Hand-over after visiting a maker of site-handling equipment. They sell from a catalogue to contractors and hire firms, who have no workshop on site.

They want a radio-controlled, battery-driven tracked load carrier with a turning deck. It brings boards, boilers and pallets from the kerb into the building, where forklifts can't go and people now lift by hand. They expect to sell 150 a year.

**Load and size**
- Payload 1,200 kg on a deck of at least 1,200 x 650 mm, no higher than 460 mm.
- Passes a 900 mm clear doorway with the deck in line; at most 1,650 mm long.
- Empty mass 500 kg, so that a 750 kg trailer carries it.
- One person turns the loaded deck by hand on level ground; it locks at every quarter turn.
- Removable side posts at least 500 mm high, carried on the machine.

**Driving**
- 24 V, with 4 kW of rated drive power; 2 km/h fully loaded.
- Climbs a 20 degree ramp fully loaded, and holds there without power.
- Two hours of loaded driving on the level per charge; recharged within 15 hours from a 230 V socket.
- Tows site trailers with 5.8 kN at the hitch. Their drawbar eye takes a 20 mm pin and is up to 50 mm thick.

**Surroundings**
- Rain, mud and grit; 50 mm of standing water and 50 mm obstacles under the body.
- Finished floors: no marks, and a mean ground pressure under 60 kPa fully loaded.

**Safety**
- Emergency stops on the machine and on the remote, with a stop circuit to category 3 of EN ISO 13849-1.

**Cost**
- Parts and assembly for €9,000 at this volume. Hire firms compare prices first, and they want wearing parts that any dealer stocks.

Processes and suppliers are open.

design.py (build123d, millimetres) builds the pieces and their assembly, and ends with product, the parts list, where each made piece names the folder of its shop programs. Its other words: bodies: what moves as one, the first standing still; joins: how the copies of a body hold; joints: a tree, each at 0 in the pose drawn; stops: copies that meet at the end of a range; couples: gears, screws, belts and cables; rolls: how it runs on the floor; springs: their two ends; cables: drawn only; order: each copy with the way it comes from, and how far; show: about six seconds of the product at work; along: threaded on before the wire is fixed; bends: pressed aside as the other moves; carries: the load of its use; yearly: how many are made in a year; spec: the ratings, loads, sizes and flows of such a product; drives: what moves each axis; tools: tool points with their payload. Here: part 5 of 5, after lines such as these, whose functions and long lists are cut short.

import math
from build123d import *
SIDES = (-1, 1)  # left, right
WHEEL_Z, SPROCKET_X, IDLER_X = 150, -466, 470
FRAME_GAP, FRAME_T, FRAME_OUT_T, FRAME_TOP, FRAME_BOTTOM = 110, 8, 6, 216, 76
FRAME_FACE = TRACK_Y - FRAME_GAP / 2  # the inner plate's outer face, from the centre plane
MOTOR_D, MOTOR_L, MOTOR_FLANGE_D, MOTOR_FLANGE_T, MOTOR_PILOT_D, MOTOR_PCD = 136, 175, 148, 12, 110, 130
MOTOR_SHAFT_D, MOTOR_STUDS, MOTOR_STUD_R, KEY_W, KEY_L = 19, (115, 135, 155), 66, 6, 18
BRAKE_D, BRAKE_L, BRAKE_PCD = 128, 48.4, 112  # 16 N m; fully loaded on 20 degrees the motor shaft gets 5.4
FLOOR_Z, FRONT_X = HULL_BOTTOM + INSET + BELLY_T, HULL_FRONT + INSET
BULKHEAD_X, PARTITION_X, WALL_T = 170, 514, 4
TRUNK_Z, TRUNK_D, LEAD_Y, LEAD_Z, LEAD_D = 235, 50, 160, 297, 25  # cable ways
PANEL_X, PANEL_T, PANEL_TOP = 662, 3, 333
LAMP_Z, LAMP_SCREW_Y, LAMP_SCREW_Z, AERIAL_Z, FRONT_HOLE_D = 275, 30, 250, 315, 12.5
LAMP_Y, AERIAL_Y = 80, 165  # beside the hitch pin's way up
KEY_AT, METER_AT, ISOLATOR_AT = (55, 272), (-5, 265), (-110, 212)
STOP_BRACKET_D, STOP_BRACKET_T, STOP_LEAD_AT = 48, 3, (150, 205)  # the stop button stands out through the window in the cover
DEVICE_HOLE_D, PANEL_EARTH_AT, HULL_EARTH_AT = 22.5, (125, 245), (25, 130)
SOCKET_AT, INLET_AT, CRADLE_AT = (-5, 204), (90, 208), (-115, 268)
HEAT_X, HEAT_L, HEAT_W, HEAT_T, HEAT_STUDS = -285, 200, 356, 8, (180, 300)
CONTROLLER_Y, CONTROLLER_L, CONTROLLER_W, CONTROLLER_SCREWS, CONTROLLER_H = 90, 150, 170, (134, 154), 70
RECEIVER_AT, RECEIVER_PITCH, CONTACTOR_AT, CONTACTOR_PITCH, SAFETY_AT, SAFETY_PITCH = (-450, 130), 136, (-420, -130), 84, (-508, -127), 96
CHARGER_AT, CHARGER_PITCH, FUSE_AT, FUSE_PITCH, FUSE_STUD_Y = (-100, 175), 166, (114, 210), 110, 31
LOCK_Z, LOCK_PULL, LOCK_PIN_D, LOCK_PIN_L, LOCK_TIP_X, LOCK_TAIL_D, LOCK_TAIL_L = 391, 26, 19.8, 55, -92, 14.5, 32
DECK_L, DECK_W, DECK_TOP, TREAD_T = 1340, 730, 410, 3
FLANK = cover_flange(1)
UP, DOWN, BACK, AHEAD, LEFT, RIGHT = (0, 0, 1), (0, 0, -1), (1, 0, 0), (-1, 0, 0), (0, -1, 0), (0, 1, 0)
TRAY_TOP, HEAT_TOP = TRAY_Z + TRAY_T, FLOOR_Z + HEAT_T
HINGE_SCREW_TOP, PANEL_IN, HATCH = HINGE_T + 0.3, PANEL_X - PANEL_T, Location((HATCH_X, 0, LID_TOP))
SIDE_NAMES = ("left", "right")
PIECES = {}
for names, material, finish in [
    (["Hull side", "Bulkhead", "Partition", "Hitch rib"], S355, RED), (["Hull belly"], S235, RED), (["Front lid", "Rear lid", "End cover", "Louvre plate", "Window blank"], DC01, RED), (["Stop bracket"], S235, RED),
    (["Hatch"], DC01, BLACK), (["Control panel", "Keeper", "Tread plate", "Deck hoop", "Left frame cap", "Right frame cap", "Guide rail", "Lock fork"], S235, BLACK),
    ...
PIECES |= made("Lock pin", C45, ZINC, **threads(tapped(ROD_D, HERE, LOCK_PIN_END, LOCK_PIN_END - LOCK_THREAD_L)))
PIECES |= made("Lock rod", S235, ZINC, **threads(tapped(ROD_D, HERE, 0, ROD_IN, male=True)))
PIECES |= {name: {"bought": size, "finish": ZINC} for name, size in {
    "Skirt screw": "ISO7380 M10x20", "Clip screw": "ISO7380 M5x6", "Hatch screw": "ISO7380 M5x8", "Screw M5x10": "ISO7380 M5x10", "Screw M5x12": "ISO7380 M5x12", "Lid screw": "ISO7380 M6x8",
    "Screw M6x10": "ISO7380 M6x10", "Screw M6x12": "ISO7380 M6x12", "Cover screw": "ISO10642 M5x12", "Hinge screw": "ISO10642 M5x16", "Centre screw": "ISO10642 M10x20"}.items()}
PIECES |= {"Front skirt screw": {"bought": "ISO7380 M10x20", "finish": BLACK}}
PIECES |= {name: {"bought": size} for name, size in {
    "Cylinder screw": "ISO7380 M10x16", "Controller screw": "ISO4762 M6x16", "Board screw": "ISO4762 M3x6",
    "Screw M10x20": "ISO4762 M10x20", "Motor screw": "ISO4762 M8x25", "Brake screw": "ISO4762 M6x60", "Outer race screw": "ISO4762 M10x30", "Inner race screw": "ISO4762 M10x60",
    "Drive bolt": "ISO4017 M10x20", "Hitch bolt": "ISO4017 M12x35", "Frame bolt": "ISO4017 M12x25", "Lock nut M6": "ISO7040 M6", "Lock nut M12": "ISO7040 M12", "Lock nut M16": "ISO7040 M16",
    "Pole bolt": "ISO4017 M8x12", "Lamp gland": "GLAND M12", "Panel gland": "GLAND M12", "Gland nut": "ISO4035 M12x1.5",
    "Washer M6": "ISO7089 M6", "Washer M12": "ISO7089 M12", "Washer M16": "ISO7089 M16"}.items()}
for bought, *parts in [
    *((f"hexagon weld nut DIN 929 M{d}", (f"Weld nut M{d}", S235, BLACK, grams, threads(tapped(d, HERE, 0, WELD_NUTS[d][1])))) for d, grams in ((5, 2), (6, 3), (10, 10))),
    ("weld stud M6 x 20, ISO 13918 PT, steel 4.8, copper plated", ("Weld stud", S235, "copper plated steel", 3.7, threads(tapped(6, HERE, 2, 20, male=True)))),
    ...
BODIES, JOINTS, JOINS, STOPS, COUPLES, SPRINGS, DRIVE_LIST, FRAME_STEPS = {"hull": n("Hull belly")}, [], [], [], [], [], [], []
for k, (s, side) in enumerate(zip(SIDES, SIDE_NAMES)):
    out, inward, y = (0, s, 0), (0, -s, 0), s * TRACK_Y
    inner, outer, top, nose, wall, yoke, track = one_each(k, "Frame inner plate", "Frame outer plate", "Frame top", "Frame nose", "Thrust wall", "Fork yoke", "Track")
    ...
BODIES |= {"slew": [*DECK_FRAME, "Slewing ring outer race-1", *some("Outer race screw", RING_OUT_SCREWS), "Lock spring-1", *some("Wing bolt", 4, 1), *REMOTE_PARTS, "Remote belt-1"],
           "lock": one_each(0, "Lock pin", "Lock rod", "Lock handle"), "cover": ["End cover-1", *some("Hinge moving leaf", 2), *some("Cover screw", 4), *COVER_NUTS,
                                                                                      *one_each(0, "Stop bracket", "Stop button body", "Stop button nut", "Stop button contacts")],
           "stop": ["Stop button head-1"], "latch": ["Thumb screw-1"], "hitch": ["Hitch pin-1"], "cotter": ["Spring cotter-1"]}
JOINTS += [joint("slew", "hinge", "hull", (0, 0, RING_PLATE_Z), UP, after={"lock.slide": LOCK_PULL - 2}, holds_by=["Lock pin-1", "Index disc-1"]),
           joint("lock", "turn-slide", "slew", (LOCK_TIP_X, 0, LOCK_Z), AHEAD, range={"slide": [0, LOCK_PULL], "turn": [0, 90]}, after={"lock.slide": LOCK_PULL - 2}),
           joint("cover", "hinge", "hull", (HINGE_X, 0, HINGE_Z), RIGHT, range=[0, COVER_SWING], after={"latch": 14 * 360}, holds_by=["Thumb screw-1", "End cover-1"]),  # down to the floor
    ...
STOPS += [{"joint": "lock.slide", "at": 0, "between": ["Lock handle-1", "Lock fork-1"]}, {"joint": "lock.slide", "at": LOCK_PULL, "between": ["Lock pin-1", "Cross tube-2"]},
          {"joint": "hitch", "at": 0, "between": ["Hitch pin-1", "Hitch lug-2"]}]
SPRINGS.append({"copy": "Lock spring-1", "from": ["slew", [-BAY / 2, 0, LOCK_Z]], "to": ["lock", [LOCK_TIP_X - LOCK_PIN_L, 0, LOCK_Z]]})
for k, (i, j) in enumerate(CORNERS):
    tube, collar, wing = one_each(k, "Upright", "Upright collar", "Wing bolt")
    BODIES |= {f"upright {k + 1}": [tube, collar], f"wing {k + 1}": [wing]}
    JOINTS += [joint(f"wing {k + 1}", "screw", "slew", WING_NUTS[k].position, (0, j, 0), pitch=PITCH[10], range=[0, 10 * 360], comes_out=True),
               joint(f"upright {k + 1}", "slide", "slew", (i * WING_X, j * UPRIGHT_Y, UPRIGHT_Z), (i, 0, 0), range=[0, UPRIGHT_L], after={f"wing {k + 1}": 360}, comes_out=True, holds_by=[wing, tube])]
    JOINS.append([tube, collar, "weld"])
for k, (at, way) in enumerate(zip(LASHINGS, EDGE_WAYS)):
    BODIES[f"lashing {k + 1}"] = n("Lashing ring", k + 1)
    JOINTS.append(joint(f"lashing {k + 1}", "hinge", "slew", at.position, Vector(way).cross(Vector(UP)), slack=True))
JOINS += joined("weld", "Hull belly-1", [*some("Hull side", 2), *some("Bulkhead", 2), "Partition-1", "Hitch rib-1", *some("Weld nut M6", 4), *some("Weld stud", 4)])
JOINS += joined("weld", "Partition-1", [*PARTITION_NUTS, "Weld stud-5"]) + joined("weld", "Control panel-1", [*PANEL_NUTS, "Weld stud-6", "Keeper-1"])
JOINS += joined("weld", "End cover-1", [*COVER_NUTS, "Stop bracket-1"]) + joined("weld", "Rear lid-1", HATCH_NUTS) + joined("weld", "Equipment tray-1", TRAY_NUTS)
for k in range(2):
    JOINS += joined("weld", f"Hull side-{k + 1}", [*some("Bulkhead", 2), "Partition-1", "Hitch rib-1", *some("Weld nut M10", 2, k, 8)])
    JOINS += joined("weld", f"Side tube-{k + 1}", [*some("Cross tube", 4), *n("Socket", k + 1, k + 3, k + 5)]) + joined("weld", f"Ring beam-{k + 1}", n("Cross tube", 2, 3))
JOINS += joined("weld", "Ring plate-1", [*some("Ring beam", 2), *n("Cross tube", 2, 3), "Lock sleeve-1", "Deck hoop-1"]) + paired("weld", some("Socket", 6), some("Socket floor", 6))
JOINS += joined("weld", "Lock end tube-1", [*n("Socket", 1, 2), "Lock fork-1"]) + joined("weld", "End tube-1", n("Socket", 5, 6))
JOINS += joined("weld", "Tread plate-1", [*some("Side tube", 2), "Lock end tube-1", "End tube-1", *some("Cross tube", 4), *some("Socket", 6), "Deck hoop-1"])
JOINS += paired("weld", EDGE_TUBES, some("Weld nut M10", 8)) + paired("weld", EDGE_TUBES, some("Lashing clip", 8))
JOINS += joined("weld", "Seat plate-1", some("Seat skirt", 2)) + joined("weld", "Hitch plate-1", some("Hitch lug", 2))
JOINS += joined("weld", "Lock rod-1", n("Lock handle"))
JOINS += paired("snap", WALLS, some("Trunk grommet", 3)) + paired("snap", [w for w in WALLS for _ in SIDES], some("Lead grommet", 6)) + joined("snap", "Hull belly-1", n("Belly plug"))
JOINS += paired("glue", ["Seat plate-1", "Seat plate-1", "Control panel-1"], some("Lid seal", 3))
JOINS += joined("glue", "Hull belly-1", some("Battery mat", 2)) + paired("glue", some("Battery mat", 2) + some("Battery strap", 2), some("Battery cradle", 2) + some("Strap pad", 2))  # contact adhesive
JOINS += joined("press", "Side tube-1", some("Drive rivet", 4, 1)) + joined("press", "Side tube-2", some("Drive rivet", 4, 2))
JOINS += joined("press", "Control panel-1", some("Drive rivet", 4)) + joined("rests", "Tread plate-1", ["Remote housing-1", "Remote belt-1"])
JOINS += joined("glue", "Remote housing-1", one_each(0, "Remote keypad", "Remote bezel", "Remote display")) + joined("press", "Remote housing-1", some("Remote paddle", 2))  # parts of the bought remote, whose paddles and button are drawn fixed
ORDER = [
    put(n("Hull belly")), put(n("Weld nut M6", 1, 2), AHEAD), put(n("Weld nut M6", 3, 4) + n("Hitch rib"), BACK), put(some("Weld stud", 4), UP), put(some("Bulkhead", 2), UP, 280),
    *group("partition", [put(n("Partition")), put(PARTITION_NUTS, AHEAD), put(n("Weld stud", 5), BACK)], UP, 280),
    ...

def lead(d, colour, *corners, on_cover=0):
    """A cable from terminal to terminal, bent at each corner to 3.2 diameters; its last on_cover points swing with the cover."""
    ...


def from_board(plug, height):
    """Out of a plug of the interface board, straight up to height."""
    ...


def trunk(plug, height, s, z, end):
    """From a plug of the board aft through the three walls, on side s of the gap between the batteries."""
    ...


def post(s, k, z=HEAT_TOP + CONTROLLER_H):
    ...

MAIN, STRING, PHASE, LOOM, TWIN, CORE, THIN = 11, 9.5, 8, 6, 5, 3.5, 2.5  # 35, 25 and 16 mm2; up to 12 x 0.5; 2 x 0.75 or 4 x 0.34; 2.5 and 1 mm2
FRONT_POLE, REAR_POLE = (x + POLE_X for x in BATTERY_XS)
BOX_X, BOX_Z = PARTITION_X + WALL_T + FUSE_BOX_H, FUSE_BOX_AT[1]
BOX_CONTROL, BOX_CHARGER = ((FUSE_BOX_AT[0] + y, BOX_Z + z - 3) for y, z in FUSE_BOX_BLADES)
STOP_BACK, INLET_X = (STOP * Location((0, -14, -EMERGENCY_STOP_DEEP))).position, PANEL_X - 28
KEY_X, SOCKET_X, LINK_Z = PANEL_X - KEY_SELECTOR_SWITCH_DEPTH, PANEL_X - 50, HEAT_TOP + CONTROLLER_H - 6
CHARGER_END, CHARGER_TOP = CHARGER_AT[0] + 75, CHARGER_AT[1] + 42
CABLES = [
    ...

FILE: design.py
    lead(CORE, "black", (REAR_POLE + 5, -LEAD_Y - 5, LEAD_Z), (545, -LEAD_Y - 5, LEAD_Z), (545, -LEAD_Y - 5, CHARGER_TOP)),
    lead(CORE, "red", (BOX_X, *BOX_CHARGER), (BOX_X + 16, *BOX_CHARGER), (BOX_X + 16, BOX_CHARGER[0], CHARGER_TOP)),
    lead(7, "black", (INLET_X, *INLET_AT), (600, *INLET_AT), (550, 30, CHARGER_AT[1]), (550, CHARGER_END, CHARGER_AT[1])),
    lead(CORE, "green", (INLET_X, INLET_AT[0] + 9, INLET_AT[1] - 6), (615, INLET_AT[0] + 9, INLET_AT[1] - 6), (550, 100, HULL_EARTH_AT[1]), (PARTITION_X + WALL_T + 3, HULL_EARTH_AT[0] + 6, HULL_EARTH_AT[1])),
    lead(CORE, "green", (INLET_X, INLET_AT[0] + 6, INLET_AT[1] + 9), (615, INLET_AT[0] + 6, INLET_AT[1] + 9), (615, PANEL_EARTH_AT[0] - 12, PANEL_EARTH_AT[1]), (PANEL_IN - 3, PANEL_EARTH_AT[0] - 7, PANEL_EARTH_AT[1])),
    # through the trunk; the stop button's lead lies in a loop inside the cover, which pays out as this swings
    lead(THIN, "red", *trunk("supply", 309, -1, 245, 572), (572, *BOX_CONTROL), (BOX_X, *BOX_CONTROL)),
    lead(TWIN, "grey", *trunk("interlock", 282, 1, 231, 540), (540, 36, 231), (540, 36, 195), (540, CHARGER_END, 195)),
    lead(TWIN, "grey", *trunk("meter", 316, 0, 252, 560), (600, *METER_AT), (PANEL_X - 40, *METER_AT)),
    lead(TWIN, "grey", *trunk("cradle", 302, -1, 239, 590), (605, -70, CRADLE_AT[1]), (636, *CRADLE_AT), (PANEL_X - 10, *CRADLE_AT)),
    lead(TWIN, "grey", *trunk("key", 294, 1, 245, 550), (590, KEY_AT[0], KEY_AT[1] - 15), (KEY_X + 2, KEY_AT[0], KEY_AT[1] - 15)),
    lead(TWIN, "yellow", *trunk("stop", 288, 1, 238, 560), (590, 110, 236), (610, *STOP_LEAD_AT), (725, *STOP_LEAD_AT), (725, 30, STOP_LEAD_AT[1]), (725, 30, STOP_BACK.Z),
         STOP_BACK - FLANK.z_dir * 30, STOP_BACK, on_cover=3),
    # front compartment
    lead(THIN, "black", *from_board("supply", 295), (-345, -70, 295), (-345, -115, 235), (post(-1, 3)[0] - 16, post(-1, 3)[1], 180), Vector(post(-1, 3)) + (-6, 0)),
    lead(TWIN, "grey", *from_board("coil", 275), (CONTACTOR_AT[0] - 22, CONTACTOR_AT[1] + 28, 275)),
    lead(LOOM, "grey", *from_board("relay", 320), (*SAFETY_AT, 320), (*SAFETY_AT, TRAY_TOP + 54)),
    lead(LOOM, "grey", *from_board("receiver", 315), (RECEIVER_AT[0] + 20, RECEIVER_AT[1] - 20, 315), (RECEIVER_AT[0] + 20, RECEIVER_AT[1] - 20, TRAY_TOP + 50)),
    lead(CORE, "black", (FRONT_X + 14, AERIAL_Y, AERIAL_Z), (-530, AERIAL_Y, AERIAL_Z), (RECEIVER_AT[0] - 45, RECEIVER_AT[1] - 10, AERIAL_Z), (RECEIVER_AT[0] - 45, RECEIVER_AT[1] - 10, TRAY_TOP + 50)),
    lead(TWIN, "black", *from_board("lamp", LAMP_Z), (-518, LAMP_Y, LAMP_Z), (FRONT_X - 17, LAMP_Y, LAMP_Z))]
for s, side in zip(SIDES, SIDE_NAMES):
    stud_z, socket = WHEEL_Z + MOTOR_STUD_R - 2, (HEAT_X, s * CONTROLLER_Y, HEAT_TOP + CONTROLLER_H - 4)
    CABLES += [lead(PHASE, "orange", (SPROCKET_X + 5, s * (FRAME_FACE - FRAME_T - at), stud_z), post(s, 1 + s * (1 - k), stud_z), post(s, 1 + s * (1 - k))) for k, at in enumerate(MOTOR_STUDS)]
    CABLES += [lead(LOOM, "grey", (SPROCKET_X + MOTOR_D / 2, s * 70, WHEEL_Z + 8), (-360, s * 70, 180), (HEAT_X, s * 70, 180), Vector(socket) + (0, -s * 20)),
               lead(LOOM, "grey", *from_board(side, 274), (HEAT_X, s * CONTROLLER_Y, 250), socket),
               lead(TWIN, "grey", *from_board(f"{side} brake", 287), (-325, s * 30, 287), (-325, s * 22, 195), (SPROCKET_X + BRAKE_D / 2, s * 30, WHEEL_Z + 5))]

product = {
    "name": "Radio-controlled tracked load carrier, 1200 kg",
    "yearly": 150,
    "pieces": PIECES, "bodies": BODIES, "joins": JOINS, "joints": JOINTS, "stops": STOPS, "couples": COUPLES, "springs": SPRINGS, "drives": DRIVE_LIST, "cables": CABLES, "order": ORDER,
    "bends": [["Spring cotter-1", "Hitch pin-1"]],
    "rolls": {"along": AHEAD, "wheels": [[f"{side} track", f"Sprocket-{k + 1}"] for k, side in enumerate(SIDE_NAMES)]},
    "tools": [{"on": "Tread plate-1", "at": [0, 0, DECK_TOP], "payload_kg": 1200}],
    "carries": [{"on": ["Tread plate-1"], "newtons": 11800}],
    "show": [{"move": {"roll": 800}, "seconds": 2}, {"move": {"lock.slide": LOCK_PULL - 2}, "seconds": 0.3}, {"move": {"slew": 90}, "seconds": 1.4},
             {"move": {"lock.slide": 0}, "seconds": 0.3}, {"move": {"roll": 0}, "seconds": 2}],
    "spec": {"size": [1450, 800, None], "grams": 500000, "volts": 24, "watts": 4000,
             "loads": [{"on": "Hitch pin-1", "newtons": 5800, "way": AHEAD}]},  # what both tracks pull at rated torque
}
